We've been asked by a hotel group for a robot that carries meals and toiletries from the front desk to the rooms, day and night. They run the machines themselves and pay for every repair, so one technician has to reach the battery and fuses in a corridor, with ordinary tools and without lifting or tipping it. Plan on 2,000 a year. It needs two separate bays, 10 kg each, each taking a delivery bag 240 x 240 mm and 220 mm high. Spills stay inside. A bay opens within 3 s, stays locked with or without power, and never pushes a hand with more than 100 N.

Lifts and corridors are tight: at most 450 wide, 540 long and 1050 high, turning on the spot inside a 650 mm circle, and under 50 kg empty. It drives at 1.2 m/s, stops from that within 0.6 m on the flat when someone hits the emergency stop, and no single wiring fault may defeat that stop. Fully loaded it climbs 8 degree ramps and stands on them in any direction, even switched off. Lift sills are up to 12 mm and it may meet them askew. Floors are carpet, tile and marble, and not flat. It must see people's feet, trolleys and stairs, and be quiet at night. If it dies, one person must be able to free it and push it away.

It runs six hours on a charge at a mean 60 W, 24 V. The docks exist already: two contacts at 101 and 128 mm above the floor, for 5 A. On our side there's machining, sheet metal, welding, plastics and rubber moulding, painting and final assembly. Our regular suppliers do castings, forgings, extrusions, springs, gears, tube work, glass, circuit boards and plating.

# The design

**What the corridor asks of the wheels**

The worst drive case is 45 kg of robot with 20 kg of goods on an 8 degree ramp. The slope pulls with 65 x 9.81 x sin 8 = 89 N. On 140 mm tyres that is 3.1 N m a wheel, and about 3.8 with 20 N of rolling drag. An emergency stop within 0.6 m from 1.2 m/s asks at least 1.5 m/s2 once the brakes are in.

Two driven wheels on the middle line, 340 apart, let it turn about its own centre. They need supports at both ends, and then the floor decides which wheels carry load.

**Keeping weight on the tyres**

Drive wheels on springs between fixed casters are the simple answer. But a spring that presses with 60 N from 20 mm of compression loses 36 N over a 12 mm hollow, and none of the payload reaches the tyres. So each drive wheel shares a rocker with the front caster ahead of it. The pivot lies 80 mm ahead of the drive axle and the swing is 8 degrees each way. A light spring presses on the rocker's tail with only 10 N, since it lifts the body's tail as much.

Rear casters bolted to the frame would give the body four points of support, and a warped floor would unload one rocker. They hang instead on a steel bridge that swings 3 degrees each way about a fore-and-aft trunnion, so the body stands on three points. One rear caster can then rise 260 x sin 3 = 13.6 mm above the other. I estimate 85 N on each tyre empty and 105 N loaded, so standing on the ramp needs a friction of 89 / 210 = 0.42, and climbing it against 20 N of drag 109 / 210 = 0.52.

The bridge is 6 mm S235. An estimated 122 N a caster, at 152 mm when its wheel trails outward, bends it with 18.5 N m. Its net 49 x 6 section sees 63 MPa, or 189 at a threefold bump, against a yield of 235. The rockers' arms are also 6 mm steel. At the bolt row, 92 N x 124 mm on a net 36.8 x 6 gives 52 MPa.

**Quiet drive, and brakes that hold without power**

A geared motor would be smaller, but its gears whine and wear. I take a direct-drive motor inside each wheel: 5 N m rated, 9 peak, 164 rpm for 1.2 m/s. The hub and its cover are die-cast A380 on two sealed 6003 bearings. The fixed C45 axle is hollow for the motor's lead, and two flats take the reaction in a 6061 carrier.

A spring-applied 4 N m disc brake on each wheel holds the 3.1 N m of the ramp with no current. Together they give 8 / 0.07 = 114 N at the floor, or 1.76 m/s2 loaded. A pull knob in the sensor slot frees both by cable on a dead robot, and stays out.

**Two bays without a door in the corridor**

A hinged door would swing more than 300 mm into the guest's way. The doors slide like sashes: the upper drops outside the lower, and the lower rises behind the upper, set back 16 mm. Each travels 295 mm and stays within the outline.

Each bay is 303 x 263 x 287 mm on average, 23 litres. Its mouth is 288 x 248, and 277 wide between the light curtain and its reflector. A 20 mm sill and a loose tray keep spills in.

Each door is an ABS skin on a U of 1.5 mm aluminium. Acetal shoes run in two extruded T-slot tracks, whose lips keep the legs from spreading, so one rack is enough. A door weighs under 1.75 kg, 17 N. A worm gearmotor turns a 36 mm pinion, limited by current to 0.7 N m, or 0.7 / 0.018 = 39 N. A slip hub gives way at 1.3 N m, 72 N, because the worm can't be driven back. A sprung bolt locks each shut door, powered or not. The light curtain reverses a closing door when a hand reaches into the bay.

**Seeing feet and stairs**

A lidar on top would miss feet and low trolleys. It scans at 205 mm, through a 30 mm slot between base and body, so the body stands on four 16 mm steel posts. The two front posts are in view, 150 mm from the lidar, and each hides about 6 degrees. Three ultrasonic pairs and a lower depth camera back it up. An upper camera looks down from a recess to find stairs ahead, and four drop sensors guard turning and reversing. Three more ultrasonic pairs look back from the waist ring, because the robot reverses off the dock and nothing else would notice a foot behind it.

**Frame and covers at 2,000 a year**

A 3 mm steel bottom plate and a 4 mm aluminium deck, 132 mm apart on turned spacers and the rockers' posts, form the base. Above the slot, a 3 mm steel floor carries four 20 mm aluminium profiles, a middle deck and a top plate. Plates are laser cut and bent, which needs no dies at this volume. The small cover bracket, 24 to a robot, is stamped.

The visible covers are curved and carry bosses or ribs inside, so they are injection moulded: ABS, with PC-ABS for the cap, and 3 mm walls. That asks for draft. The skirts' sides crest beyond their seam to gain a degree, and their wing brackets are bonded because a boss there wouldn't draw. One bay liner serves both bays, the upper one turned over.

**Bought units, power and the stop**

Motors, brakes, casters, bearings, lidar, cameras, computers, wheel driver, door gearmotors, locks, screen and battery are bought. The 24 V, 20 Ah pack holds 480 Wh. Six hours at 60 W use 360.

The stop has two channels, each with its own contact and relay. One breaks its coil's feed and the other its coil's return, so no one short holds both. The first relay also breaks the brakes' feed, and the second, by a pole of its own, their return: with the feed alone, one stuck relay would keep the brakes free. No button frees them either, since a short across it would pass both relays, and the pull knob needs no current.

**Leads that move and leads that come apart**

Motor leads leave the hollow axles and loop to take up the rockers' swing. Power rises on one side of the body and data on the other, behind the slot's rear wall and out of the lidar's sight. Plates have bushed 28 mm holes that pass the plugs. Each skirt has one plug on a service loop, and the front one also the lower camera's own lead.

**Building it, and opening it in a corridor**

The rear bridge goes onto the bottom plate first, then the rockers, then the loaded deck. The frame, bays and doors follow, then the top, side panels and cap. The battery sled and skirts go on last, so they come off first. Two thumb screws under the edge free the rear skirt. Behind it are the battery plug, the fuses and the sled's two screws.

**Check against the brief**

- Size: met, 407 x 490 x 950 including the stop button and charging strips. Turning circle: met, 562 mm.
- Mass: 45 kg as an estimate, to be weighed.
- Bays: the bag fits, with 277 x 248 clear. 10 kg each is to be tested.
- Door time: met by calculation, 295 mm at 120 mm/s in 2.5 s, plus 0.1 s for the bolt.
- Force on a hand: 39 N driving and 72 N to slip. With the lower door's weight that is 56 and 89 N, which leaves 11 for friction and the hub's scatter; to be tested, and the hub set lower if they take more.
- Locking without power: met, by a sprung bolt 5 mm deep in the door's leg. On a dead robot, though, staff must take off cap and side panel to reach a bolt.
- Spills: a 20 mm tray behind a sill; to be tested.
- Speed: met by calculation. Ramp: the torque is enough by calculation, 3.8 of 5 N m, with 3.1 of 4 N m to hold. The friction of 0.52, and tipping sideways at an estimated 15 degrees, are to be tested.
- Emergency stop: 0.12 m before the brakes bite and 0.41 m after, 0.53 m in all. This needs a friction of 0.6 or more, so on polished wet marble the tyres slide first. That stays open until the tyres have a compound that grips there. To be tested, as is the two-channel stop under faults.
- Sills: the suspension follows a 12 mm step at any angle. Beyond about 25 degrees askew a whole rocker rises before the other and tilts the body, 12 mm over some 290 between their wheels or 2.4 degrees, and the bridge meets its buffer only at 3. A narrow ridge under a front wheel and the opposite rear caster at once can ask 4, and there the target is missed. For that the bridge must swing past 4 degrees, and the room it takes above and below has to be worked out. Square on, each pair of casters needs a push of 1.08 times its load. For the loaded rear pair that is 2 x 122 x 1.08 = 264 N, and the tyres, with 210 N on them, give only 0.6 x 210 = 126 at a friction of 0.6, so from rest the target is missed. It needs a run-up, whose speed and room must be worked out; then to be tested.
- Six hours: met by calculation. Dock: met, strips at 101 and 128 mm, and a 9 A plug behind them for the 5 A.
- Floors: the bridge takes up 13.6 mm between the rear casters. The drag on carpet is to be measured against the 20 N assumed.
- Seeing feet, trolleys and stairs: to be tested, with the posts' two blind strips. Behind, only the three rear ultrasonic pairs look for feet, from 238 mm up; whether three are enough, and how far they reach, is to be tested too.
- Noise, and pushing a dead robot: to be tested.
- Service without lifting: battery and fuses lie behind the rear skirt, and the sled's screws take a 2.5 mm hex key, but the skirt's thumb screws sit 33 mm in from the edge with their heads 25 mm above the floor, so reaching them is to be tested.

One weakness lies outside the targets. Empty and braked, it nods at a push of about 43 N at the top from the door end, and about 70 N may throw it over. The brief leaves 50 mm of length, so the nose and front casters must go 45 mm further forward, which adds 45 x 9.81 x 0.045 / 0.95 = 21 N to the 70 and makes the turning circle about 635 mm. The nod stays at about 43 N, since the body nods about the rockers' pivots. Wheel loads and rocker arms must then be worked out afresh, and a push test must show whether it also needs ballast low at the rear, for which the brief's 50 kg leaves less than 5.

Open points, which the model that follows doesn't show yet:

- Holding up release: the place of the nose and front casters, the bridge's wider swing with the room it takes, the run-up for sills, and the tyres' compound.

design.py (build123d, millimetres) builds the pieces and their assembly, and ends with product, the parts list, where each made piece names the folder of its shop programs. Its other words: bodies: what moves as one, the first standing still; joins: how the copies of a body hold; joints: a tree, each at 0 in the pose drawn; stops: copies that meet at the end of a range; couples: gears, screws, belts and cables; rolls: how it runs on the floor; springs: their two ends; cables: drawn only; order: each copy with the way it comes from, and how far; show: about six seconds of the product at work; along: threaded on before the wire is fixed; carries: the load of its use; yearly: how many are made in a year; spec: the ratings, loads, sizes and flows of such a product; drives: what moves each axis; tools: tool points with their payload. Part 1 of 4:

FILE: design.py
"""Hotel delivery robot: two braked wheel motors on sprung rockers, four casters, a lidar slot and two bays behind bolted sash doors.

The sensor end faces -y, the doors +y. Covers and plates that exist once are drawn about the
robot's upright axis, at their height above the floor; all other pieces about their own seat.
"""
from functools import cache
from math import acos, atan2, cos, degrees, pi, radians, sin, sqrt, tan

from build123d import *


# ---------------------------------------------------------------- skin
WIDTH, LENGTH, HEIGHT = 406, 476, 950
CORNER_R, SIDE_R, END_R = 62, 3600, 1800  # round corners between slightly crowned faces
WALL, SEAM, DRAFT = 3, 0.5, 1
SKIRT_Z, SLOT_Z, WAIST_Z, SILL_Z, CAP_Z, EAVE_Z = 32, 190, 220, 264, 905, 935
ROLL_R, ROLL_TRIM, ROLL_INSET, SKIRT_GATE = 14, 5, 3.3, 4  # the skirts' edges roll inward
SKIRT_SIDE_R, SKIRT_CREST = 12000, 200  # their sides crest beyond the seam, which leaves a degree of draft
WAIST_FLARE, CAP_LEAN, EAVE_R = 0.5, 0.4, 4
PANEL_SEAM_Y, DOOR_SEAM_Y, JAMB_X = -165, 180, 190.5
RECESS_W, RECESS_TOP, RECESS_R, RECESS_DEEP, RECESS_SHALLOW = 228, 900, 34, 24, 8
DOME = [(334, 336, 42, 27, 945.5), (262, 186, 20, 55, HEIGHT)]  # width, length, corner, y, z
SCREEN_Y, GLASS, PANEL, GLASS_T, WELL_Z = DOME[-1][3], (240, 160), (226, 144), 2, 932
GUEST_CAMERA, GUEST_PORT = (0, 195, 946), 10
SERVICE_X, SERVICE_Z, SERVICE_PORT = 77, 920, (24, 9)  # in the cap's front edge
RIM_NOTCH = (32, 10)  # in the skirts' lower edge, in line with each caster
LAMP_AT, LAMP_TURN, LAMP_L, LAMP_H, LAMP_SPAN = (135, -210, 163), 35, 133, 18, (-24, 40)
LOW_CAMERA_Z, CAMERA_DEEP, CAMERA_EAR, LENS_XS, BEZEL, BEZEL_T = 166, 16, 45, (-25, 0, 25), (86, 20), 2
STRIP_ZS, STRIP_W, STRIP_H, STRIP_T, STRIP_RISE, STRIP_SCREW, STRIP_Y = (101, 128), 36, 9, 1, 12, 27, -227
SHIELD, SHIELD_SEAM = [(24, 80), (63, 176)], (1.6, 0.8)  # half of the V round camera and strips; its groove's width and depth
SONAR_Z, SONAR_X, SONAR_TURN, SONAR_PITCH, SONAR_D = 238, 140, 7, 26, 12
STOP_Z, STOP_D, BUTTON_Z, BUTTON_X, BUTTON_D = 158, 22, 197, 12, 12  # IEC 60947-5-1 panel holes
SLOT_BACK = [(45, -128), (198, -5)]  # half of the wall behind the lidar, which sees 254 degrees past it and the release knob
WELLS = [(90, -175), (172, -68)]  # screws of the slot's floor and ceiling
RIB_YS, RIB_TOP, PEG_X, PEG_W, PEG_DROP = (-100, 0, 100), 840, 191.5, 5, 8  # side panel ribs and pegs
WAIST_SCREWS = [(180, -150), (180, 10), (100, 194)]

# ---------------------------------------------------------------- chassis
PLATE_Z, PLATE_T, DECK_Z, DECK_T = 35, 3, 170, 4
PLATE_TOP, DECK_TOP = PLATE_Z + PLATE_T, DECK_Z + DECK_T
WHEEL_R, WHEEL_X, TYRE_W = 70, 170, 38
CASTER_X, CASTER_Y, CASTER_H, CASTER_R, CASTER_TRAIL, CASTER_BOLTS, CASTER_T = 130, 160, 100, 37.5, 22, 48, 3
# The rear casters' bridge swings on a trunnion that lies fore and aft. With the two rockers' pivots the body so stands on three points, and no warp of the floor unloads a tyre.
BRIDGE_T, BRIDGE_W, BRIDGE_WEB, BRIDGE_TIP, BRIDGE_SWING, BRIDGE_ROOM = 6, 70, 65, CASTER_X + 36, 3, 4
CRANK_X, CRANK = 76, 18  # the bridge's middle is set forward, clear of the two spacers that lead its load into the deck
BRIDGE_Z, ARM_TOP = PLATE_TOP + BRIDGE_ROOM, CASTER_H + BRIDGE_T
TRUNNION_Y, TRUNNION_D, TRUNNION_L, TRUNNION_SEAT, TRUNNION_BOLTS, SEAT_PLAY = CASTER_Y - CRANK, 16, BRIDGE_W + 2, 60, 42, 0.4
BELLY_D, BELLY_L = 20, 54  # the trunnion is thicker under its flat, where the screws' holes weaken it; its collars pass under the battery's tray
STUB_D, STUB_L, STUB_BUSH_D, STUB_FLANGE, STUB_END_PLAY = 10, 12, 12, (18, 1), 0.5
BLOCK_L, BLOCK_T, BLOCK_H, BLOCK_KEY, BLOCK_BOLTS = 110, 12, BRIDGE_T + 2 * BRIDGE_ROOM, (24, 6), 90  # flat bar 12 x 20; its key stands in a slot of the bottom plate
STRUT_AT, STRUT_L = (CASTER_X, CASTER_Y + CASTER_BOLTS / 2), 49  # over each rear caster, with the buffer that ends the bridge's swing
# Each drive wheel shares a rocker with the caster ahead of it, so the tyres keep their share of any load, over sills and at the foot of a ramp.
# The body's weight, with the battery well behind the pivots, holds the rear casters down with 37 N m. To lift them takes 170 N of braking at the tyres,
# empty or loaded, level or downhill; the brakes, and the driver's braking limit, give 114 N. Standing or climbing on 8 degrees asks a friction of 0.42.
PIVOT_Y, PIVOT_Z, SWING = -80, 85, 8  # the swing moves a tyre 16 above or below the casters' plane
PIN_D, PIN_END, PIN_L, PIVOT_POST, BUSH_D, BUSH_L, BUSH_FLANGE = 14, 10, 52.6, (12, 20), 16, 17, (22, 1)
CARRIER_X, CARRIER_L, CARRIER_YS, CARRIER_LOW, CARRIER_HIGH = 100, 50, (-92, 56), -10, CASTER_H - WHEEL_R  # flat bar 50 x 40
CLAMP_BOLTS, CLAMP_W, CLAMP_T, CLAMP_GAP, CLAMP_TAP, ARM_BOLTS_Y = 30, 44, 5, 0.5, 13, -43
SPRING_WIRE, SPRING_D, SPRING_COILS, SPRING_FREE = 1.6, 27, 9, 92  # only 10 N on each rocker's tail, since it lifts the body as much
SPRING_Y, SPRING_L, COLUMN_L = 42, DECK_Z - CASTER_H, DECK_Z - PLATE_TOP
GUIDE_D, GUIDE_L, BUMPER_D, STOP_T = 16, 44, 15, 8
SPACERS, SPACER_D, TAIL_SPACER_AT, TAIL_LUG = [(162, -86), (162, 86), (52, -150)], 12, (63, 188), 18
SLOT_POSTS, SLOT_POST_D, SLOT_POST_L = [(140, -118), (170, 70)], 16, SILL_Z - DECK_TOP
END_TAP = 16  # depth of the threads in the ends of posts and profiles
BRACKET_T, BRACKET_W, BRACKET_LEG, BRACKET_EYE, BRACKET_FOOT = 2, 16, 26, 18, 17
# Tray, battery and strap are a sled: it slides in over the trunnion's blocks, clear of the bridge, onto two keyhole standoffs, and its ear is screwed to the rear block from behind.
BATTERY, BATTERY_Y, TRAY_Z, TRAY_T, STRAP_W, STRAP_BOLTS = (104, 170, 108), 60, PLATE_TOP + BLOCK_H, 1.5, 40, (22, 206)
EAR_X, EAR_Z, EAR_EDGE = 13, PLATE_TOP + BLOCK_H / 2, 6
KEYHOLE_AT, KEYHOLE_NECK, KEYHOLE_HEAD = (38, -40), 2.5, 4.5
PAD_T, PAD_SQUEEZE, ACCESS_HOLE = 4, 0.3, 6
BATTERY_SOCKET, BATTERY_PLUG = (36, BATTERY_Y + BATTERY[1] / 2, TRAY_Z + 51), (11, 21, 20)
STRAP_H = BATTERY[2] + PAD_T * (1 - PAD_SQUEEZE)
LIDAR_Y, LIDAR_D, LIDAR_BASE, LIDAR_BOLTS = -172, 70, 18, 40
DROP_AT, DROP_SCREW, DROP_H, DROP_EYE = (80, 218), 13, 16, 9  # the beam is 77 from the king pin, and the caster's wheel sweeps 60
SKIRT_BOSS_Y, LOW_BRACKET_X, HIGH_BRACKET_X = 222, 46, 62
WING_YS, BOND = (96, 86), 0.1  # the lower and upper bracket in each of the skirts' wings; the lower clears a caster that swivels at the end of its rocker's swing
SKIRT_PIN_H, FORK_PLAY, FORK_LEAD = 6, 0.4, 1.5  # each skirt slides on six pins into forks of the plates, and two thumb screws under its edge keep it there
KNOB_AT, KNOB_Z, KNOB_D, KNOB_L, KNOB_TIP, KNOB_STEM, KNOB_PULL = (-135, -27), 205, 16, 12, 200, 5, 10  # the brakes' hand release, at the slot's left end
KNOB_CASE, KNOB_SCREWS, BOWDEN_Y = (34, 16, 39), [(-10, 15), (10, 15)], 2.5
SKIRT_SOCKET_Z, SKIRT_SOCKET, SOCKET_EAR, PLUG_IN, PLUG_GRIP, SHROUD = 75, (30, 14, 20), 20, 8, 0.04, 3

# ---------------------------------------------------------------- wheel motor, along its axle from the tyre's middle
AXLE_D, AXLE_FLATS, AXLE_BORE, LEAD_HOLE = 17, 12, 7.5, 6
FLAT_END, FLAT_L, LEAD_Z = CARRIER_X + CARRIER_L / 2 - WHEEL_X, 44, -6.75
AXLE_END, BORE_END = FLAT_END - FLAT_L, LEAD_Z + LEAD_HOLE / 2 + 0.5
BEARING_D, BEARING_SEAT, BEARING_W, BEARING_RING, BEARING_ZS = 35, 34.98, 10, 22.8, (-20.5, 4.5)  # 6003-2RS C3 in N7 seats, with retaining compound for a warm hub
COLLAR_D, STATOR_SEAT, STATOR_Z, WAVE_H, RACE_D, RACE_W = 22, 20, -3, 1, 30, 4
STATOR_PRESS = 0.03  # on a ground seat
ROTOR_D, ROTOR_ZS, STACK_ZS = 114, (-9, 13), (-7, 11)
HUB_R, HUB_FLOOR, HUB_BOSS, HUB_LIP, HUB_BOLT_R, HUB_BOLTS, HUB_TAP = 61, 16, 43, 30, 61.5, 6, 8
COVER_R, COVER_T, SPIGOT_H, ENCODER_Z, HUB_GATE = 66, 4, 3, -15, (16, 3)
BRAKE_D, BRAKE_L, BRAKE_BOLT_R, BRAKE_FLANGE, DISC_D, DISC_ZS, DRIVE_HEX = 80, 20, 36, 6, 60, (-31, -27), 36
LEVER_R, LEVER_Z, LEVER_L, LEVER_T, LEVER_PIN = 44, -29, 32, 4, 3  # the brake's release lever: 14 N at its eye lift the armature against 220 N of springs
JACKET_Z, HEAD_NOTCH = -18, 14  # where the lead parts into its cores, and where the phases pass the encoder's read head

# ---------------------------------------------------------------- body frame and bays
FLOOR_T, SHEET_T, MID_TOP, TOP_Z = 3, 2, 606, 885
FLOOR_TOP, TOP_TOP = SILL_Z + FLOOR_T, TOP_Z + SHEET_T
FRAME_L, UPRIGHT, UPRIGHT_X, UPRIGHT_YS = TOP_Z - FLOOR_TOP, 20, 170, (-113, 40)
FLANGE_X, FLANGE_Z = UPRIGHT_X - UPRIGHT / 2, 548
BAY_W, BAY_H, BAY_BACK, BAY_RIM, BAY_FLANGE, BAY_SCREW_X = 314, 274, -100, 190, 32, 80
BAY_ZS = (FLOOR_TOP + BAY_H / 2, MID_TOP + BAY_H / 2)
BAY_SCREW_Z, LIGHT_AT = (BAY_H + BAY_FLANGE) / 2, (128, 60)
DRIP_TRAY, DRIP_DEPTH, DRIP_WALL, DRIP_Y = 268, 20, 1.8, 55
MOUTH_W, SILL_H, SILL_RIB_XS, FASCIA_GAP, FASCIA_EDGE = 288, 20, (-70, 0, 70), 4, 176
FASCIA_PEG_X, FASCIA_PEG_W, FASCIA_PEG_H, RISER_Y = 60, 20, 5, 171
CURTAIN, CURTAIN_Y, CURTAIN_PORT, CURTAIN_PORT_Y = (12, 220, 8), 197, 8, 178  # the beams cross over the sill, 9 beyond goods that stand against the tray's wall
FRONT_BOSS_X, FRONT_BOSS_Y, FRONT_BOSS_ZS, TAB_W = 140, -217, (FLOOR_TOP + 27, MID_TOP + 27), 30
SIDE_BOSS_X, SIDE_BOSS_YS, PANEL_PAD, PANEL_PAD_ZS = 186, (-145, -60, 80), 20, (480, 690)
PILLARS = (208, 126)
CABLE_HOLE, SENSOR_HOLE, BUSHING_WALL = 28, 16, 1.2  # the largest plugs that pass are 22 (5-way VH) and 12.6 (5-way PH) across corners
CLINCH = {3: (4.2, 6.3, 1.5), 4: (5.4, 7.9, 2), 5: (6.4, 8.7, 2)}  # self-clinching nuts: shank, body, height
CLINCH_HEAD = (7.2, 0.8)  # of self-clinching pins and keyhole standoffs
DECK_WAYS = {"left motor": (-76, -10), "right motor": (76, -10), "rear": (-40, 181), "camera": (-25, -98), "front": (25, -98), "release": (-80, -46)}
TRUNK_WAY, FRONT_WAY, SENSOR_WAY = (170, -30), (LIGHT_AT[0], -130), (170, 61)  # one on each side
DECK_PORTS, FLOOR_PORTS, MID_PORTS, TOP_PORTS = list(DECK_WAYS.values()), [TRUNK_WAY], [FRONT_WAY], [TRUNK_WAY, FRONT_WAY]

# ---------------------------------------------------------------- doors
DOOR_TRAVEL, DOOR_STEP, PINION_Y, PINION_Z = 295, 16, 98, 576
DOORS = {  # set back by, from and to over its lips, wing's edge, way to open, side of the rack
    "upper": dict(inset=0, low=563, high=904, edge=DOOR_SEAM_Y + 1, way=-1, side=-1),
    "lower": dict(inset=DOOR_STEP, low=266, high=590, edge=175, way=1, side=1),
}
LEG_X, LEG_Y, INNER_Y, INNER_T, INNER_H, INNER_R = 187, 119, 224, 1.5, 317, 50
DOOR_BOSS_X, DOOR_BOSS_ZS = 100, (-135, 0, 135)
LIP_H, LIP_PLUG, LEG_STEP = 8, 5, RISER_Y + 1.5
FASCIA_Y = INNER_Y - DOOR_STEP - FASCIA_GAP
TRACK_Y, TRACK_T, TRACK_W, TRACK_GAP, GROOVE_W, GROOVE_DEEP, TRACK_PORT = 150, 10, 28, 1, 11, 7, 9.5
TRACK_SLOT, TRACK_LIP = 7, 1.5  # the lips hold the shoes' heads, so a door that hangs on its one rack can't spread its legs and skew
SHOE_L, SHOE_SCREW, SHOE_PLAY, SHOE_END_PLAY, SHOE_CHAMFER, BUFFER_T, BUFFER_H = 32, 12, 0.3, 0.45, 0.5, 5, 12
SHOE_NECK_W, SHOE_NECK_H, SHOE_HEAD_H = 6, TRACK_GAP + TRACK_LIP + SHOE_END_PLAY, GROOVE_DEEP - TRACK_LIP - 2 * SHOE_END_PLAY
SHOE_Z = (FRAME_L - DOOR_TRAVEL - SHOE_L) / 2 - BUFFER_H
MODULE, PINION_TEETH, RACK_TEETH, FACE_W, BACKLASH, PRESSURE = 1.5, 24, 67, 8, 0.6, 20  # the backlash takes 0.8 of error in the centres, so nothing is adjusted
PITCH, PITCH_R = pi * MODULE, MODULE * PINION_TEETH / 2
RACK_OFFSET, RACK_SCREW_Y, RACK_SCREW_ZS = 31.5 * PITCH, 10, (-140, -47, 47, 140)
SHAFT_D, SHAFT_FLAT, MOTOR_PILOT, SLIP_SLEEVE, SLIP_D, SLIP_L, SLIP_NUT, SET_SCREW_Z = 8, 3, 14, 14, 25, 21, 7, 18
GEARMOTOR_BOLTS = [(u, v) for u in (12, -28) for v in (-14, 14)]
SENSOR_Y, SENSOR_H, MAGNET = 105, 8, 5
LOCK, LOCK_Y, LOCK_SCREW, BOLT, BOLT_Z, BOLT_THROW, BOLT_PLAY = (16, 28, 28), 103, 8, (10, 8), 20, 7, 4  # the bolt stands 5 deep in a notch of the door's leg

# ---------------------------------------------------------------- electronics
BOARD_T, BOARD_CORNER, BOARD_EDGE, DECK_STANDOFF, TOP_STANDOFF = 1.6, 2, 5, 12, 8
DRIVER_AT, DRIVER_BOLTS = (-80, 115), (140, 70)
NAVIGATION_AT, NAVIGATION_BOLTS = (0, -35), (108, 56)
INTERFACE_AT, INTERFACE = (0, 95), (100, 70)
SCREEN_LOOP, SCREEN_LOOP_Z = [(45, -10), (-75, -10), (-75, 27), (25, 5)], 922  # corners of the screen's lead, about the interface computer
SPEAKER_AT, SPEAKER_BOLTS, SPEAKER_EAR, SPEAKER_H = (-57, -203), 80, 8, 17
SPEAKER_HOLES = [(SPEAKER_AT[0] + side * SPEAKER_BOLTS / 2, SPEAKER_AT[1]) for side in (-1, 1)]
POWER_AT, POWER_BOARD = (74, 128), (146, 122)
SAFETY_AT, SAFETY_BOARD = (0, 35), (156, 52)
DOOR_AT, DOOR_BOARD = (0, -35), (130, 100)
LAMP_BOARD_AT, LAMP_BOARD, LAMP_SCREWS = (119, -218, 153), (82, 34), [(-26, -10), (26, -10)]
POWER_SOCKETS = {
    "battery": (60, 41), "driver": (-63, 37), "charge": (66, 11), "stop": (-66, 10), "button": (-66, -7),
    "safety": (-43, -54), "navigation": (-16, -54), "left brake": (0, -54), "right brake": (12, -54), "trunk": (48, -53),
}
SAFETY_SOCKETS = {
    "drop 1": (-60, -19), "sonar 1": (-43, -19), "sonar 2": (-28, -19), "sonar 3": (-13, -19), "battery": (5, -19), "front lamps": (28, -19), "navigation": (43, -19), "drop 3": (60, -19),
    "drop 2": (-60, 19), "rear lamps": (-47, 19), "enable": (-35, 19), "knob": (-23, 19), "rear sonar": (10, 19), "power": (32, 19), "drop 4": (60, 19),
}
DOOR_SOCKETS = {
    "trunk": (56, -12), "computer": (0, 43), "upper motor": (-36, -43), "lower motor": (36, -43), "upper light": (-8, -43), "lower light": (8, -43),
    "lower lock": (-47, 43), "lower open": (-32, 43), "upper open": (32, 43), "upper lock": (47, 43), "upper curtain": (-17, 43), "lower curtain": (17, 43),
}
LAMP_SOCKET_X = 9

X, Y, Z = Vector(1, 0, 0), Vector(0, 1, 0), Vector(0, 0, 1)
SIDES = (-1, 1)
CUT, KEEP = Mode.SUBTRACT, Mode.INTERSECT
ON_BASE = (Align.CENTER, Align.CENTER, Align.MIN)


# ================================================================ patterns and features
def both(points):
    """Each point on the left and on the right."""
    return [(side * x, *rest) for x, *rest in points for side in SIDES]


def whole(half):
    """A symmetric outline from its right half."""
    return [*half, *((-x, y) for x, y in reversed(half))]


def grid(size, at=(0, 0)):
    return [(at[0] + i * size[0] / 2, at[1] + j * size[1] / 2) for i in SIDES for j in SIDES]


def board_holes(size, at=(0, 0)):
    return grid([s - 2 * BOARD_EDGE for s in size], at)


def lean(depth, angle=DRAFT):
    return depth * tan(radians(angle))


def spot(place, *at):
    return (place * Pos(*at)).position


def at_x(x):
    return Plane.YZ.offset(x)


def at_y(y):
    return Plane.XZ.offset(-y)


def at_z(z):
    return Plane.XY.offset(z)


def block(xs, ys, zs, mode=Mode.ADD):
    """A box between limits; one number stands for a width about zero."""
    spans = [s if isinstance(s, tuple) else (-s / 2, s / 2) for s in (xs, ys, zs)]
    with Locations(tuple(sum(s) / 2 for s in spans)):
        Box(*(abs(b - a) for a, b in spans), mode=mode)


def rod(at, way, d, length, end_d=None, mode=Mode.ADD):
    """A cylinder, or a cone if it ends at another diameter."""
    with Locations(Plane(at, z_dir=way)):
        if end_d:
            Cone(d / 2, end_d / 2, length, align=ON_BASE, mode=mode)
        else:
            Cylinder(d / 2, length, align=ON_BASE, mode=mode)


def hole(at, way, d, depth):
    rod(at, way, d, depth, mode=CUT)


def holes(points, d):
    """Round holes in the sketch in hand."""
    with Locations(*points):
        Circle(d / 2, mode=CUT)


def forks(points, neck, length):
    """Slots in the sketch in hand, from each pin toward the nearer end of the robot, with a lead-in at the mouth."""
    half = (neck + FORK_PLAY) / 2
    with Locations(*(Location(at, 0 if at[1] > 0 else 180) for at in points)):
        with Locations((0, FORK_PLAY / 2)):
            Circle(half, mode=CUT)
            Polygon(*whole([(half, 0), (half, length - 3 * FORK_LEAD), (half + FORK_LEAD, length), (half + FORK_LEAD, 3 * length)]), align=None, mode=CUT)


def boss(tip, way, length, screw):
    """A drafted boss for a thread-forming screw, from its tip to a wall that lies length away."""
    rod(tip, way, 2 * screw, length + WALL / 2, 2 * screw + 2 * lean(length))
    rod(tip, way, 0.8 * screw, length + 0.5, 0.8 * screw - 2 * lean(length, 0.6), CUT)


def turned(profile, mode=Mode.ADD):
    """A profile of (radius, z), revolved about z."""
    with BuildSketch(Plane.XZ) as section:
        Polygon(*profile, align=None)
    revolve(section.sketch, Axis.Z, mode=mode)


def ring(bore, outside, z0, z1, mode=Mode.ADD):
    turned([(bore / 2, z0), (outside / 2, z0), (outside / 2, z1), (bore / 2, z1)], mode)


def folded(plane, face, t, radius, width):
    """Bent sheet, width wide about the plane: face lists the corners of one side, and the metal lies to its left."""
    points = [Vector(*p) for p in face]
    normals = [Z.cross((b - a).normalized()) for a, b in zip(points, points[1:])]
    pairs = list(zip(normals[:1] + normals, normals + normals[-1:]))
    back = [p + (m + n) * (t / (1 + m.dot(n))) for p, (m, n) in zip(points, pairs)]
    with BuildSketch(plane) as section:
        Polygon(*points, *reversed(back), align=None)
        for p, q, (m, n) in list(zip(points, back, pairs))[1:-1]:
            outer, inner = (p, q) if m.cross(n).Z > 0 else (q, p)
            fillet(section.vertices().sort_by_distance(inner)[0], radius)
            fillet(section.vertices().sort_by_distance(outer)[0], radius + t)
    extrude(section.sketch.moved(Location(plane.z_dir * (-width / 2))), width, dir=plane.z_dir)


# ================================================================ the outer form, from which the covers are cut
def corner_centre(width=WIDTH, length=LENGTH, corner=CORNER_R, side_r=SIDE_R):
    """Centre of the corner arc that is tangent to a crowned side and a crowned end."""
    side, end = Vector(width / 2 - side_r, 0), Vector(0, length / 2 - END_R)
    gap, way = (end - side).length, (end - side).normalized()
    along = ((side_r - corner) ** 2 - (END_R - corner) ** 2 + gap**2) / (2 * gap)
    return side + way * along + Z.cross(way) * sqrt((side_r - corner) ** 2 - along**2), side, end


def plan(inset, z, width=WIDTH, length=LENGTH, corner=CORNER_R, y=0, side_r=SIDE_R):
    """The robot's outline seen from above: eight tangent arcs."""
    centre, side, end = corner_centre(width, length, corner, side_r)
    quarter = [centre + way.normalized() * (corner - inset) for way in (centre - side, X + Y, centre - end)]
    half = [X * (width / 2 - inset), *quarter, Y * (length / 2 - inset), *(Vector(-p.X, p.Y) for p in reversed(quarter))]
    points = [p + Y * y for p in (*half[1:], *(-p for p in half), *half[:2])]
    with BuildSketch(at_z(z)) as outline:
        with BuildLine():
            for k in range(0, 16, 2):
                ThreePointArc(*points[k : k + 3])
        make_face()
    return outline.sketch


def skin_y(x, inset=WALL):
    """How far from the middle the end face lies at x."""
    centre, _, end = corner_centre()
    if abs(x) > centre.X * (END_R - inset) / (END_R - CORNER_R):
        return centre.Y + sqrt((CORNER_R - inset) ** 2 - (abs(x) - centre.X) ** 2)
    return end.Y + sqrt((END_R - inset) ** 2 - x * x)


def skin_x(y, inset=WALL):
    return WIDTH / 2 - SIDE_R + sqrt((SIDE_R - inset) ** 2 - y * y)


@cache
def column(inset, z0, z1):
    with BuildPart() as form:
        extrude(plan(inset, z0), z1 - z0)
    return form.part


def skirt_plan(inset, z, end):
    return plan(inset, z, WIDTH + SKIRT_CREST**2 / SKIRT_SIDE_R, LENGTH + 2 * SKIRT_CREST, CORNER_R, -end * SKIRT_CREST, SKIRT_SIDE_R)


def wing_spot(side, y):
    """A point in plan just off the inside of a skirt's wing, and the way inward there."""
    centre = Vector(side * ((WIDTH + SKIRT_CREST**2 / SKIRT_SIDE_R) / 2 - SKIRT_SIDE_R), -SKIRT_CREST * y / abs(y))
    out = Vector(side * sqrt((SKIRT_SIDE_R - WALL - BOND) ** 2 - (y - centre.Y) ** 2), y - centre.Y)
    return centre + out, -out.normalized()


@cache
def skirt_column(inset, z0, z1, end=-1):
    with BuildPart() as form:
        extrude(skirt_plan(inset, z0, end), z1 - z0)
    return form.part


@cache
def skirt_mouth(z, up, end):
    """What trims a rolled edge square to its wall."""
    with BuildPart() as form:
        lip = skirt_plan(ROLL_INSET - 0.1, z - 5 * up, end)
        extrude(lip, 50, dir=Z * up)
        chamfer(form.edges().group_by(Axis.Z)[0 if up > 0 else -1], 5)
    return form.part


@cache
def skirt_form(inset, top, end):
    with BuildPart() as form:
        add(skirt_column(inset, SKIRT_Z - ROLL_TRIM + inset, top + ROLL_TRIM - inset, end))
        levels = form.edges().group_by(Axis.Z)
        fillet(levels[0] + levels[-1], ROLL_R - inset)
    return form.part.solid().transform_geometry(Matrix())  # as spline surfaces


@cache
def recess_form(grown):
    """The scoop that lets the upper camera see the floor: flanks at 45 degrees, and a back that leans."""
    face, top, half = -LENGTH / 2, RECESS_TOP + grown * sqrt(2), RECESS_W / 2 + grown * sqrt(2)
    with BuildPart() as form:
        for depth in (-2, RECESS_DEEP + grown + 1):
            with BuildSketch(at_y(face + depth)), Locations((0, top / 2)):
                RectangleRounded(2 * (half - depth), top - 2 * depth, RECESS_R + grown * sqrt(2) - depth)
        loft(ruled=True)
        back = Vector(0, RECESS_TOP - RECESS_DEEP - SILL_Z, RECESS_SHALLOW - RECESS_DEEP)
        split(bisect_by=Plane((0, face + RECESS_SHALLOW + grown, SILL_Z), z_dir=back), keep=Keep.BOTTOM)
        fillet(form.faces().sort_by(Axis.Y)[-1].edges(), 8 + grown)
    return form.part


@cache
def body_form(inset, z0, z1):
    with BuildPart() as form:
        add(column(inset, SILL_Z - 31, HEIGHT))
        add(recess_form(inset), mode=CUT)
        rim = [e for e in form.edges(Select.NEW) if e.center().Z > SILL_Z]
        fillet(rim, 4 - inset)
        block(2 * WIDTH, 2 * LENGTH, (z0, z1), KEEP)
    return form.part


@cache
def cap_form(inset):
    with BuildPart() as form:
        eave = plan(inset + CAP_LEAN, EAVE_Z - inset)
        loft([plan(inset, CAP_Z), eave], ruled=True)
        loft([eave, *(plan(0, z - inset, w, l, r, y) for w, l, r, y, z in DOME)])
        fillet(form.edges().filter_by_position(Axis.Z, EAVE_Z - inset - 0.1, EAVE_Z - inset + 0.1), EAVE_R - inset / 2)
    return form.part


LAMP_PLANE = Plane(LAMP_AT, x_dir=(cos(radians(LAMP_TURN)), sin(radians(LAMP_TURN)), 0), z_dir=(sin(radians(LAMP_TURN)), -cos(radians(LAMP_TURN)), 0))
OVER = Pos(0, 0, LAMP_AT[2]) * Rot(0, 180, 0) * Pos(0, 0, -LAMP_AT[2])
ENDS = {-1: Location(), 1: Rot(0, 0, 180)}  # front, rear
LAMPS = {end: [turn * flip * LAMP_PLANE.location for flip in (OVER, Location())] for end, turn in ENDS.items()}


@cache
def lamp_window(grown):
    """The prism of a lamp's opening; it widens outward, so that its side core draws."""
    with BuildPart() as form:
        for z in LAMP_SPAN:
            with BuildSketch(at_z(z)):
                SlotOverall(LAMP_L + 2 * (grown + lean(z, 0.6)), LAMP_H + 2 * (grown + lean(z, 0.6)))
        loft(ruled=True)
    return form.part


def bracket_place(heel, inward, up):
    return Plane(heel, x_dir=inward.cross(up), z_dir=up).location


SKIRT_BRACKETS = {
    end: [bracket_place((s * x, end * SKIRT_BOSS_Y, z), Y * -end, up) for x, z, up in ((LOW_BRACKET_X, PLATE_TOP, Z), (HIGH_BRACKET_X, DECK_Z, -Z)) for s in SIDES]
    for end in SIDES
}
WING_BRACKETS = {
    end: [bracket_place(heel + Z * z, inward, up) for y, z, up in zip(WING_YS, (PLATE_TOP, DECK_Z), (Z, -Z)) for heel, inward in (wing_spot(s, end * y) for s in SIDES)]
    for end in SIDES
}
LOW_WING_HOLES, HIGH_WING_HOLES = ([tuple(spot(place, 0, BRACKET_FOOT, 0))[:2] for end in SIDES for place in WING_BRACKETS[end][k : k + 2]] for k in (0, 2))
SIDE_BRACKETS = {s: [bracket_place((s * SIDE_BOSS_X, y, TOP_TOP + BRACKET_T), X * -s, -Z) for y in SIDE_BOSS_YS] for s in SIDES}
FRONT_BRACKETS = [bracket_place((s * FRONT_BOSS_X, FRONT_BOSS_Y, TOP_Z), Y, -Z) for s in SIDES]
LOW_BRACKET_HOLES = grid((2 * LOW_BRACKET_X, 2 * (SKIRT_BOSS_Y - BRACKET_FOOT)))
HIGH_BRACKET_HOLES = grid((2 * HIGH_BRACKET_X, 2 * (SKIRT_BOSS_Y - BRACKET_FOOT)))
SIDE_BRACKET_HOLES = both([(SIDE_BOSS_X - BRACKET_FOOT, y) for y in SIDE_BOSS_YS])
FRONT_BRACKET_HOLES = both([(FRONT_BOSS_X, FRONT_BOSS_Y + BRACKET_FOOT)])
LAMP_BOARDS = {end: [turn * Plane(at, x_dir=X, z_dir=-Y).location for at in both([LAMP_BOARD_AT])] for end, turn in ENDS.items()}
SKIRT_SOCKETS = {end: turn * Plane((0, -SKIRT_BOSS_Y, SKIRT_SOCKET_Z), x_dir=-X, z_dir=Y).location for end, turn in ENDS.items()}
LOW_CAMERA = Plane((0, -LENGTH / 2 + WALL + 1 + CAMERA_DEEP, LOW_CAMERA_Z), x_dir=X, z_dir=-Y)
BROW = Plane((0, (RECESS_DEEP - LENGTH) / 2, RECESS_TOP - RECESS_DEEP / 2), x_dir=X, z_dir=-Y - Z)  # the recess's ceiling
HIGH_CAMERA = BROW.offset(-WALL - 0.5 - CAMERA_DEEP)
SONARS = [turn * Pos(k * SONAR_X, 0.5 - skin_y(k * SONAR_X, 0), SONAR_Z) * Rot(0, 0, k * SONAR_TURN) * Rot(90, 0, 0) for turn in ENDS.values() for k in (-1, 0, 1)]
SONAR_PORTS = [Plane(place * Pos(s * SONAR_PITCH / 2, 0, 0)) for place in SONARS for s in SIDES]


# ================================================================ covers
def skirt_half(end, top):
    """What both halves of the skirt share: the shell, two lamp openings and the bosses for brackets, lamp boards and socket."""
    with BuildPart() as half:
        add(skirt_form(0, top, end))
        add(skirt_form(WALL, top, end), mode=CUT)
        block(2 * WIDTH, (end * SEAM / 2, end * LENGTH), (SKIRT_Z, top), KEEP)
        for z, up in zip((SKIRT_Z, top), SIDES):
            add(skirt_mouth(z, up, end), mode=CUT)
        block(10, (end * (LENGTH / 2 - SKIRT_GATE - 1.2), end * (LENGTH / 2 - SKIRT_GATE + 1.2)), (SKIRT_Z, SKIRT_Z + WALL))  # pad for the gate
        for place in LAMPS[end]:
            add(place * lamp_window(0), mode=CUT)
        with BuildSketch(at_y(end * LENGTH / 2)), Locations(*both([(CASTER_X, SKIRT_Z)])):
            RectangleRounded(RIM_NOTCH[0], 2 * RIM_NOTCH[1], 4)
        extrude(amount=20, both=True, mode=CUT)
        for x, z in both([(LOW_BRACKET_X, PLATE_TOP + BRACKET_EYE), (HIGH_BRACKET_X, DECK_Z - BRACKET_EYE)]):
            boss((x, end * SKIRT_BOSS_Y, z), Y * end, skin_y(x) - SKIRT_BOSS_Y, 3.9)
        for x, z in both([(LAMP_BOARD_AT[0] + u, LAMP_BOARD_AT[2] + v) for u, v in LAMP_SCREWS]):
            boss((x, -end * LAMP_BOARD_AT[1], z), Y * end, skin_y(x) + LAMP_BOARD_AT[1], 2.9)
        for side in SIDES:
            boss((side * SOCKET_EAR, end * SKIRT_BOSS_Y, SKIRT_SOCKET_Z), Y * end, skin_y(SOCKET_EAR) - SKIRT_BOSS_Y, 2.9)
    return half.part


def make_front_skirt():
    face = -LENGTH / 2
    with BuildPart() as seam:
        with BuildSketch(at_y(face + WALL)):
            with BuildLine():
                FilletPolyline(*whole(SHIELD[::-1]), radius=10)
            trace(line_width=SHIELD_SEAM[0])
        extrude(amount=2 * WALL, dir=-Y)
        add(skirt_column(SHIELD_SEAM[1], 0, WAIST_Z), mode=CUT)
    with BuildPart() as skirt:
        add(skirt_half(-1, SLOT_Z - WALL))
        add(seam.part, mode=CUT)
        with BuildSketch(at_y(face + 1)), Locations((0, LOW_CAMERA_Z)):  # flat seat of the bezel
            RectangleRounded(BEZEL[0] + 0.6, BEZEL[1] + 0.6, 6.3)
        extrude(amount=2, mode=CUT)
        with BuildSketch(at_y(face + 6)):
            with Locations((0, LOW_CAMERA_Z)):
                SlotOverall(66, 11)
            with Locations(*((0, z) for z in STRIP_ZS)):
                RectangleRounded(STRIP_W + 1, STRIP_H + 1, 0.8)
        extrude(amount=8, mode=CUT)
        for x, z in both([(CAMERA_EAR, LOW_CAMERA_Z)]):
            boss((x, LOW_CAMERA.origin.Y - 3, z), -Y, skin_y(x) + LOW_CAMERA.origin.Y - 3, 2.9)
        for x, z in both([(STRIP_SCREW, z) for z in STRIP_ZS]):
            boss((x, STRIP_Y, z), -Y, skin_y(x) + STRIP_Y, 2.9)
    return skirt.part


def make_rear_skirt():
    with BuildPart() as skirt:
        add(skirt_half(1, WAIST_Z - SEAM))
        hole((0, LENGTH / 2 + 1, STOP_Z), -Y, STOP_D + 0.3, 6)
        hole((BUTTON_X, LENGTH / 2 + 1, BUTTON_Z), -Y, BUTTON_D + 0.2, 6)
    return skirt.part


def make_lamp_lens():
    to_lamp = LAMP_PLANE.location.inverse()
    with BuildPart() as flange:
        with BuildSketch(at_z(LAMP_SPAN[0])):
            SlotOverall(LAMP_L + 7, LAMP_H + 7)
        extrude(amount=LAMP_SPAN[1] - LAMP_SPAN[0])
        add(to_lamp * skirt_column(WALL, 0, WAIST_Z), mode=KEEP)
    with BuildPart() as lens:
        for z in LAMP_SPAN:
            with BuildSketch(at_z(z)):
                SlotOverall(LAMP_L - 0.9 - 2 * lean(z, 0.6), LAMP_H - 0.9 - 2 * lean(z, 0.6))
        loft(ruled=True)
        add(to_lamp * skirt_column(0, 0, WAIST_Z), mode=KEEP)
        add(flange.part)
        add(to_lamp * skirt_column(WALL + 1.2, 0, WAIST_Z), mode=CUT)
    return lens.part


def make_camera_bezel():
    with BuildPart() as bezel:
        with BuildSketch():
            RectangleRounded(*BEZEL, 6)
            holes([(x, 0) for x in LENS_XS], 10)  # clear of an 80 degree view
        extrude(amount=BEZEL_T)
    return bezel.part


def make_charging_strip():
    foot, half = STRIP_SCREW + 12, STRIP_W / 2
    with BuildPart() as strip:
        folded(Plane.XZ, whole([(foot, 0), (half, 0), (half, STRIP_RISE)]), STRIP_T, STRIP_T, STRIP_H)
        for side in SIDES:
            hole((side * STRIP_SCREW, 0, 0), -Z, 3.2, STRIP_T)
    return strip.part


def slot_sheet(face_z, seat_z, screw_hole):
    """The floor or the ceiling of the lidar slot, with screw wells that reach the plate behind it."""
    way, depth = Z * (1 if seat_z > face_z else -1), abs(seat_z - face_z)
    edge = [(x, y + 4.5) for x, y in SLOT_BACK]
    with BuildPart() as sheet:
        extrude(plan(ROLL_INSET, face_z), WALL, dir=way)
        with BuildSketch(at_z(face_z)):
            Polygon(*whole([*edge, (WIDTH, edge[-1][1]), (WIDTH, -LENGTH)]), align=None)
        extrude(amount=2 * WALL, both=True, mode=KEEP)
        for x, y in both(WELLS):
            rod((x, y, face_z), way, 14.5 + 2 * lean(depth, 1.5), depth, 14.5)
            rod((x, y, face_z), way, 10 + 2 * lean(depth, 1.5), depth - WALL, 10, CUT)
            hole((x, y, face_z), way, screw_hole, depth)
        for x, y in both(SLOT_POSTS[:1]):
            hole((x, y, face_z), way, SLOT_POST_D + 1, WALL)
    return sheet.part


def make_base_cover():
    line = [(-x, y) for x, y in reversed(SLOT_BACK)] + SLOT_BACK
    with BuildPart() as cover:
        add(slot_sheet(SLOT_Z, DECK_TOP, 4.5))
        hole((0, LIDAR_Y, SLOT_Z), -Z, LIDAR_D + 2, WALL)
        for z, draft in ((SLOT_Z, 0), (WAIST_Z - SEAM, 0.6)):  # the wall behind the lidar
            with BuildSketch(at_z(z)):
                ends = [(x * (1 - draft / line[-1][0]), y) for x, y in line]
                Polygon(*((x, y + draft) for x, y in ends), *((x, y + 3.8 - 1.7 * draft) for x, y in reversed(ends)), align=None)
        loft(ruled=True)
        with BuildSketch(Plane.YZ), Locations((KNOB_AT[1], KNOB_Z)):  # notch for the release knob's stem
            gap = KNOB_STEM / 2 + 1
            Polygon(*whole([(gap, -gap), (gap + lean(20, 2), 20)]), align=None)
        extrude(amount=-WIDTH, mode=CUT)
    return cover.part


def make_slot_ceiling():
    with BuildPart() as ceiling:
        add(slot_sheet(WAIST_Z, SILL_Z, 3.6))
        with BuildSketch(at_z(WAIST_Z)), Locations(SPEAKER_AT), GridLocations(7, 0, 8, 1):  # speaker grille
            SlotOverall(22, 4, rotation=90)
        extrude(amount=WALL, mode=CUT)
        for x, y in SPEAKER_HOLES:
            boss((x, y, WAIST_Z + WALL + SPEAKER_EAR), -Z, SPEAKER_EAR, 2.9)
    return ceiling.part


def fascia_slots():
    with Locations(*both([(FASCIA_PEG_X, FASCIA_Y - WALL / 2)])):
        Rectangle(FASCIA_PEG_W + 1, WALL + 0.5)


def make_waist_ring(ports=True):
    with BuildPart() as waist:
        loft([plan(-WAIST_FLARE, WAIST_Z), plan(0, SILL_Z)], ruled=True)
        fillet(waist.edges().group_by(Axis.Z)[-1], 1.5)
        loft([plan(WALL - WAIST_FLARE, WAIST_Z), plan(WALL, SILL_Z - WALL)], ruled=True, mode=CUT)
        with BuildSketch(at_z(SILL_Z)):  # the flange on top is the door sill, and carries the panels
            Polygon(*whole([(150, -200), (186, -160), (186, 166)]), align=None)
            with Locations(*both(WAIST_SCREWS)):
                RectangleRounded(18, 16, 3, mode=CUT)
            with Locations(*both([(PEG_X + PEG_W / 2, y) for y in RIB_YS])):
                Rectangle(PEG_W + 0.5, 2.4)
            fascia_slots()
        extrude(amount=-WALL, mode=CUT)
        for x, y in both(WAIST_SCREWS):
            rod((x, y, SILL_Z - 12), Z, 7.8, 10, 8.2)
            hole((x, y, SILL_Z), -Z, 3.1, 12)
        for port in SONAR_PORTS if ports else ():
            hole(port.offset(3).origin, -port.z_dir, SONAR_D, 9)
    return waist.part


def make_front_panel(ports=True):
    with BuildPart() as panel:
        add(body_form(0, SILL_Z + SEAM, CAP_Z - SEAM))
        add(body_form(WALL, SILL_Z, CAP_Z + 5), mode=CUT)
        block(2 * WIDTH, (PANEL_SEAM_Y - SEAM, LENGTH), (0, HEIGHT), CUT)
        for x, z in both([(FRONT_BOSS_X, z) for z in (*FRONT_BOSS_ZS, TOP_Z - BRACKET_EYE)]):
            boss((x, FRONT_BOSS_Y, z), -Y, skin_y(x) + FRONT_BOSS_Y, 3.9)
        for x in LENS_XS if ports else ():
            hole(BROW.from_local_coords((x, 0, 1)), -BROW.z_dir, 9, WALL + 2)
    return panel.part


def make_right_panel():
    low, high = SILL_Z + SEAM, CAP_Z - SEAM
    with BuildPart() as room:
        add(column(WALL, SILL_Z, CAP_Z))
        with BuildSketch():  # the door jamb returns inward
            Polygon((0, DOOR_SEAM_Y + 1), (WIDTH / 2, DOOR_SEAM_Y - WALL), (WIDTH / 2, LENGTH), (0, LENGTH), align=None)
        extrude(amount=HEIGHT, mode=CUT)
    with BuildPart() as panel:
        with BuildSketch(at_z(low)):
            Polygon((JAMB_X, PANEL_SEAM_Y), (JAMB_X + 20, PANEL_SEAM_Y), (JAMB_X + 20, DOOR_SEAM_Y - lean(20)), (JAMB_X, DOOR_SEAM_Y), align=None)
        extrude(amount=high - low)
        add(column(0, SILL_Z, CAP_Z), mode=KEEP)
        add(room.part, mode=CUT)
        for y in RIB_YS:  # each rib runs on below the edge as a peg
            for x, z0, z1 in ((skin_x(y, WALL / 2), low, RIB_TOP), (PEG_X + PEG_W, low - PEG_DROP, low)):
                root = 0.8 + lean(x - PEG_X)
                with BuildSketch(at_z(z0)):
                    Polygon((PEG_X, y - 0.8), (x, y - root), (x, y + root), (PEG_X, y + 0.8), align=None)
                extrude(amount=z1 - z0)
        for y in SIDE_BOSS_YS:
            boss((SIDE_BOSS_X, y, TOP_TOP + BRACKET_T - BRACKET_EYE), X, skin_x(y) - SIDE_BOSS_X, 3.9)
    return panel.part


def make_left_panel():
    right = make_right_panel()
    with BuildPart() as panel:
        add(right)
        mirror(about=Plane.YZ, mode=Mode.REPLACE)
    return panel.part


def screen_step(size, grown, z, radius):
    """One drafted step of the screen's well, from z up to the crown."""
    with BuildPart() as step:
        with BuildSketch(at_z(z)), Locations((0, SCREEN_Y)):
            RectangleRounded(size[0] + 2 * grown, size[1] + 2 * grown, radius + grown)
        extrude(amount=HEIGHT - z + (1 if grown < WALL else -1), taper=-2)
    return step.part


SERVICE = Plane((SERVICE_X, -skin_y(SERVICE_X, CAP_LEAN), SERVICE_Z), x_dir=X, z_dir=-Y).location


def service_port(grown=0, reach=50):
    """The prism of the port in the cap's edge; it widens outward, so that its side core draws."""
    with BuildPart() as form:
        with BuildSketch(at_z(-WALL - 1)):
            RectangleRounded(*(size + 2 * grown for size in SERVICE_PORT), 3 + grown)
        extrude(amount=WALL + 1 + reach, taper=-3)
    return form.part


def make_top_cap():
    with BuildPart() as cap:
        add(cap_form(0))
        add(cap_form(WALL), mode=CUT)
        add(screen_step(GLASS, 0.4 + WALL, HEIGHT - GLASS_T - WALL, 8))
        add(screen_step(PANEL, 0.6 + WALL, WELL_Z, 3))
        add(screen_step(GLASS, 0.4, HEIGHT - GLASS_T, 8), mode=CUT)
        add(screen_step(PANEL, 0.6, WELL_Z + WALL, 3), mode=CUT)
        with BuildSketch(at_z(WELL_Z)), Locations((0, SCREEN_Y)):
            RectangleRounded(PILLARS[0] - 18, PILLARS[1] - 18, 10)
            with Locations(*grid(PILLARS)):
                Circle(4.5 / 2)
        extrude(amount=WALL, mode=CUT)
        hole(Vector(GUEST_CAMERA) + Z * 6, -Z, GUEST_PORT, 12)
        add(SERVICE * service_port(), mode=CUT)
    return cap.part


# ================================================================ doors
def door_middle(door):
    return PINION_Z - door["way"] * DOOR_TRAVEL / 2


def rack_middle(door):
    return PINION_Z - door["way"] * RACK_OFFSET


def lock_place(door):
    """Each lock sits on the plate at its door's shut end, on the side away from the rack."""
    at = (-door["side"] * (LEG_X - door["inset"] - INNER_T), LOCK_Y, FLOOR_TOP if door["way"] > 0 else TOP_Z)
    return Plane(at, x_dir=X * door["way"], z_dir=Z * door["way"]).location


def door_bosses(door):
    return both([(DOOR_BOSS_X, INNER_Y - door["inset"], door_middle(door) + z) for z in DOOR_BOSS_ZS])


def leg_screws(door, side):
    """Where the shoes, and on one side the rack, are screwed to a leg of the inner panel."""
    x = side * (LEG_X + INNER_T - door["inset"])
    shoes = [(x, TRACK_Y, door_middle(door) + i * SHOE_Z + j * SHOE_SCREW) for i in SIDES for j in SIDES]
    rack = [(x, PINION_Y + PITCH_R + RACK_SCREW_Y, rack_middle(door) + z) for z in RACK_SCREW_ZS]
    return shoes + rack * (side == door["side"])

def door_skin(door):
    with BuildPart() as skin:
        add(column(door["inset"], door["low"] + LIP_H, door["high"] - LIP_H))
        add(column(door["inset"] + WALL, 0, HEIGHT), mode=CUT)
        block(2 * WIDTH, (-LENGTH, door["edge"]), (0, HEIGHT), CUT)
        for x, y, z in door_bosses(door):
            boss((x, y + INNER_T, z), Y, skin_y(x, door["inset"] + WALL) - y - INNER_T, 2.9)
    return skin.part


def inner_panel(door):
    x, y, low = LEG_X - door["inset"], INNER_Y - door["inset"], door_middle(door) - INNER_H / 2
    with BuildPart() as panel:
        folded(at_z(door_middle(door)), whole([(-x, LEG_Y), (-x, y)]), INNER_T, INNER_R - door["inset"], FRAME_L)
        with BuildSketch(Plane.YZ):  # the legs are alike on both doors; the bow ends with the skin, under the lips
            legs = [(LEG_STEP, low), (LEG_Y, low), (LEG_Y, low + INNER_H), (LEG_STEP, low + INNER_H)]
            Polygon(*legs, (LEG_STEP, door["high"] - LIP_H), (LENGTH, door["high"] - LIP_H), (LENGTH, door["low"] + LIP_H), (LEG_STEP, door["low"] + LIP_H), align=None)
        extrude(amount=WIDTH, both=True, mode=KEEP)
        for at in door_bosses(door):
            hole(at, Y, 3.4, INNER_T)
        for side in SIDES:
            for at in leg_screws(door, side):
                hole(at, X * -side, 3.4, INNER_T)
        with BuildSketch(Plane.YZ), Locations((LEG_Y, spot(lock_place(door), 0, 0, BOLT_Z).Z)):  # the bolt's notch
            RectangleRounded(2 * BOLT_THROW, BOLT[1] + 2 * BOLT_PLAY, 1)
        extrude(amount=WIDTH, dir=X * -door["side"], mode=CUT)
    return panel.part


@cache
def doorway(inset, z0, z1):
    """The room inside the upper door's inner panel."""
    with BuildPart() as form:
        with BuildSketch(at_z(z0)):
            RectangleRounded(2 * (LEG_X - inset), 2 * (INNER_Y - inset), INNER_R - inset)
        extrude(amount=z1 - z0)
    return form.part


def door_lip(door):
    """A soft cap for the top or the bottom: it covers the edges of skin and sheet, and its plug shuts the hollow between them."""
    inset = door["inset"]
    with BuildPart() as lip:
        add(column(inset + WALL + BOND, -LIP_PLUG, 0))
        add(doorway(inset - INNER_T - BOND, -LIP_PLUG, 0), mode=CUT)
        add(column(inset, 0, LIP_H))
        add(doorway(inset, 0, LIP_H), mode=CUT)
        fillet(lip.edges().group_by(Axis.Z)[-1], 3)
        block(2 * WIDTH, (-LENGTH, door["edge"]), HEIGHT, CUT)
    return lip.part


def make_upper_door_lip():
    return door_lip(DOORS["upper"])


def make_lower_door_lip():
    return door_lip(DOORS["lower"])


def make_upper_door():
    return door_skin(DOORS["upper"])


def make_lower_door():
    return door_skin(DOORS["lower"])


def make_upper_inner_panel():
    return inner_panel(DOORS["upper"])


def make_lower_inner_panel():
    return inner_panel(DOORS["lower"])


def make_door_shoe():
    """A T-shaped slider: its neck stands on the door's leg, and its head runs behind the track's lips."""
    height = SHOE_NECK_H + SHOE_HEAD_H
    with BuildPart() as shoe:
        with BuildSketch(at_x(SHOE_NECK_H)):
            RectangleRounded(GROOVE_W - SHOE_PLAY, SHOE_L, 2)
        extrude(amount=SHOE_HEAD_H, taper=0.6)
        rims = shoe.edges().group_by(Axis.X)
        chamfer(rims[0] + rims[-1], SHOE_CHAMFER)
        with BuildSketch(at_x(SHOE_NECK_H)):
            RectangleRounded(SHOE_NECK_W, SHOE_L - 2, 2)
        extrude(amount=-SHOE_NECK_H, taper=DRAFT)
        fillet(shoe.edges(Select.LAST).group_by(Axis.X)[-1], 0.5)
        for x, width, depth in ((0, 2, SHOE_NECK_H), (height, SHOE_NECK_W, -2.4)):  # cored from both sides
            with BuildSketch(at_x(x)):
                RectangleRounded(width, 16, 0.8)
            extrude(amount=depth, taper=DRAFT, mode=CUT)
            fillet(shoe.edges(Select.LAST).group_by(Axis.X)[-1 if depth > 0 else 0], 0.5)
        for side in SIDES:
            hole((0, 0, side * SHOE_SCREW), X, 2.3, height)
    return shoe.part


def make_door_rack():
    """Teeth toward -y, with the pitch line on y = 0."""
    end, root, back = RACK_TEETH * PITCH / 2, 1.25 * MODULE, 4.5
    half = PITCH / 4 - BACKLASH / 4
    flank = [(root, -half - lean(root, PRESSURE)), (-MODULE, -half + lean(MODULE, PRESSURE))]
    tooth = flank + [(y, -z) for y, z in reversed(flank)]
    with BuildPart() as rack:
        with BuildSketch(Plane.YZ):
            teeth = [(y, z + (k + 0.5) * PITCH - end) for k in range(RACK_TEETH) for y, z in tooth]
            Polygon((back, -end), (root, -end), *teeth, (root, end), (back, end), align=None)
        extrude(amount=FACE_W, dir=X)
        block((0, 2.5), (back, RACK_SCREW_Y + 5), 2 * end)
        for z in RACK_SCREW_ZS:
            rod((0, RACK_SCREW_Y, z), X, 6.6, FACE_W, 6.3)
            hole((0, RACK_SCREW_Y, z), X, 2.3, FACE_W)
    return rack.part


def make_door_pinion():
    """Its faces are clamped between the linings of the slip hub."""
    base, root, tip = PITCH_R * cos(radians(PRESSURE)), PITCH_R - 1.25 * MODULE, PITCH_R + MODULE

    def involute(r):
        return tan(acos(base / r)) - acos(base / r)

    def flank(r, side):
        angle = (PITCH - BACKLASH) / (4 * PITCH_R) + involute(PITCH_R) - involute(max(r, base))
        return r * cos(angle), side * r * sin(angle)

    with BuildSketch() as tooth:
        with BuildLine():
            for side in SIDES:
                ThreePointArc(flank(base, side), flank(PITCH_R, side), flank(tip, side))
            Line(flank(tip, -1), flank(tip, 1))
            Polyline(flank(base, -1), flank(root - 1, -1), flank(root - 1, 1), flank(base, 1))
        make_face()
    with BuildPart() as pinion:
        with BuildSketch():
            Circle(root)
            with PolarLocations(0, PINION_TEETH):
                add(tooth.sketch)
            holes([(0, 0)], SLIP_SLEEVE + 0.1)
        extrude(amount=FACE_W)
    return pinion.part


def make_door_track():
    """The T-slot opens toward -x, where the door's leg runs."""
    ports = [(TRACK_T / 2, side * TRACK_PORT) for side in SIDES]
    with BuildPart() as track:
        with BuildSketch() as section:
            Rectangle(TRACK_T, TRACK_W, align=(Align.MIN, Align.CENTER))
            Rectangle(GROOVE_DEEP, TRACK_SLOT, align=(Align.MIN, Align.CENTER), mode=CUT)
            with Locations((TRACK_LIP, 0)):
                Rectangle(GROOVE_DEEP - TRACK_LIP, GROOVE_W, align=(Align.MIN, Align.CENTER), mode=CUT)
            fillet(section.vertices(), 0.5)
            holes(ports, 3.3)
        extrude(amount=FRAME_L)
        for x, y in ports:
            hole((x, y, 0), Z, 4, END_TAP)
            hole((x, y, FRAME_L), -Z, 4, END_TAP)
    return track.part


def track_x(door):
    return LEG_X - door["inset"] - TRACK_GAP


TRACK_HOLES = both([(track_x(d) - TRACK_T / 2, TRACK_Y + s * TRACK_PORT) for d in DOORS.values() for s in SIDES])
UPRIGHTS = both([(UPRIGHT_X, y) for y in UPRIGHT_YS])
LOW_SENSOR, HIGH_SENSOR = ((-d["side"] * (LEG_X - d["inset"] - 3), SENSOR_Y) for d in DOORS.values())  # at each door's open end
HIGH_LOCK_HOLES, LOW_LOCK_HOLES = ([(lock_place(d).position.X, LOCK_Y + k * LOCK_SCREW) for k in SIDES] for d in DOORS.values())


# ================================================================ body frame and bays
def make_upright():
    """20 x 20 profile with four 6 mm T-slots."""
    with BuildPart() as upright:
        with BuildSketch():
            RectangleRounded(UPRIGHT, UPRIGHT, 1.5)
            with PolarLocations(0, 4):
                Polygon(*whole([(2.8, 4.2), (5.5, 6.9), (5.5, 8.2), (3, 8.2), (3, 11)]), align=None, mode=CUT)
            Circle(4.2 / 2, mode=CUT)
        extrude(amount=FRAME_L)
        hole((0, 0, 0), Z, 5, END_TAP)
        hole((0, 0, FRAME_L), -Z, 5, END_TAP)
        hole((-UPRIGHT / 2, 0, PINION_Z - FLOOR_TOP), X, 5.5, UPRIGHT)
        for z in BAY_ZS:
            hole((0, -UPRIGHT / 2, z - FLOOR_TOP), Y, 5.5, UPRIGHT)
    return upright.part
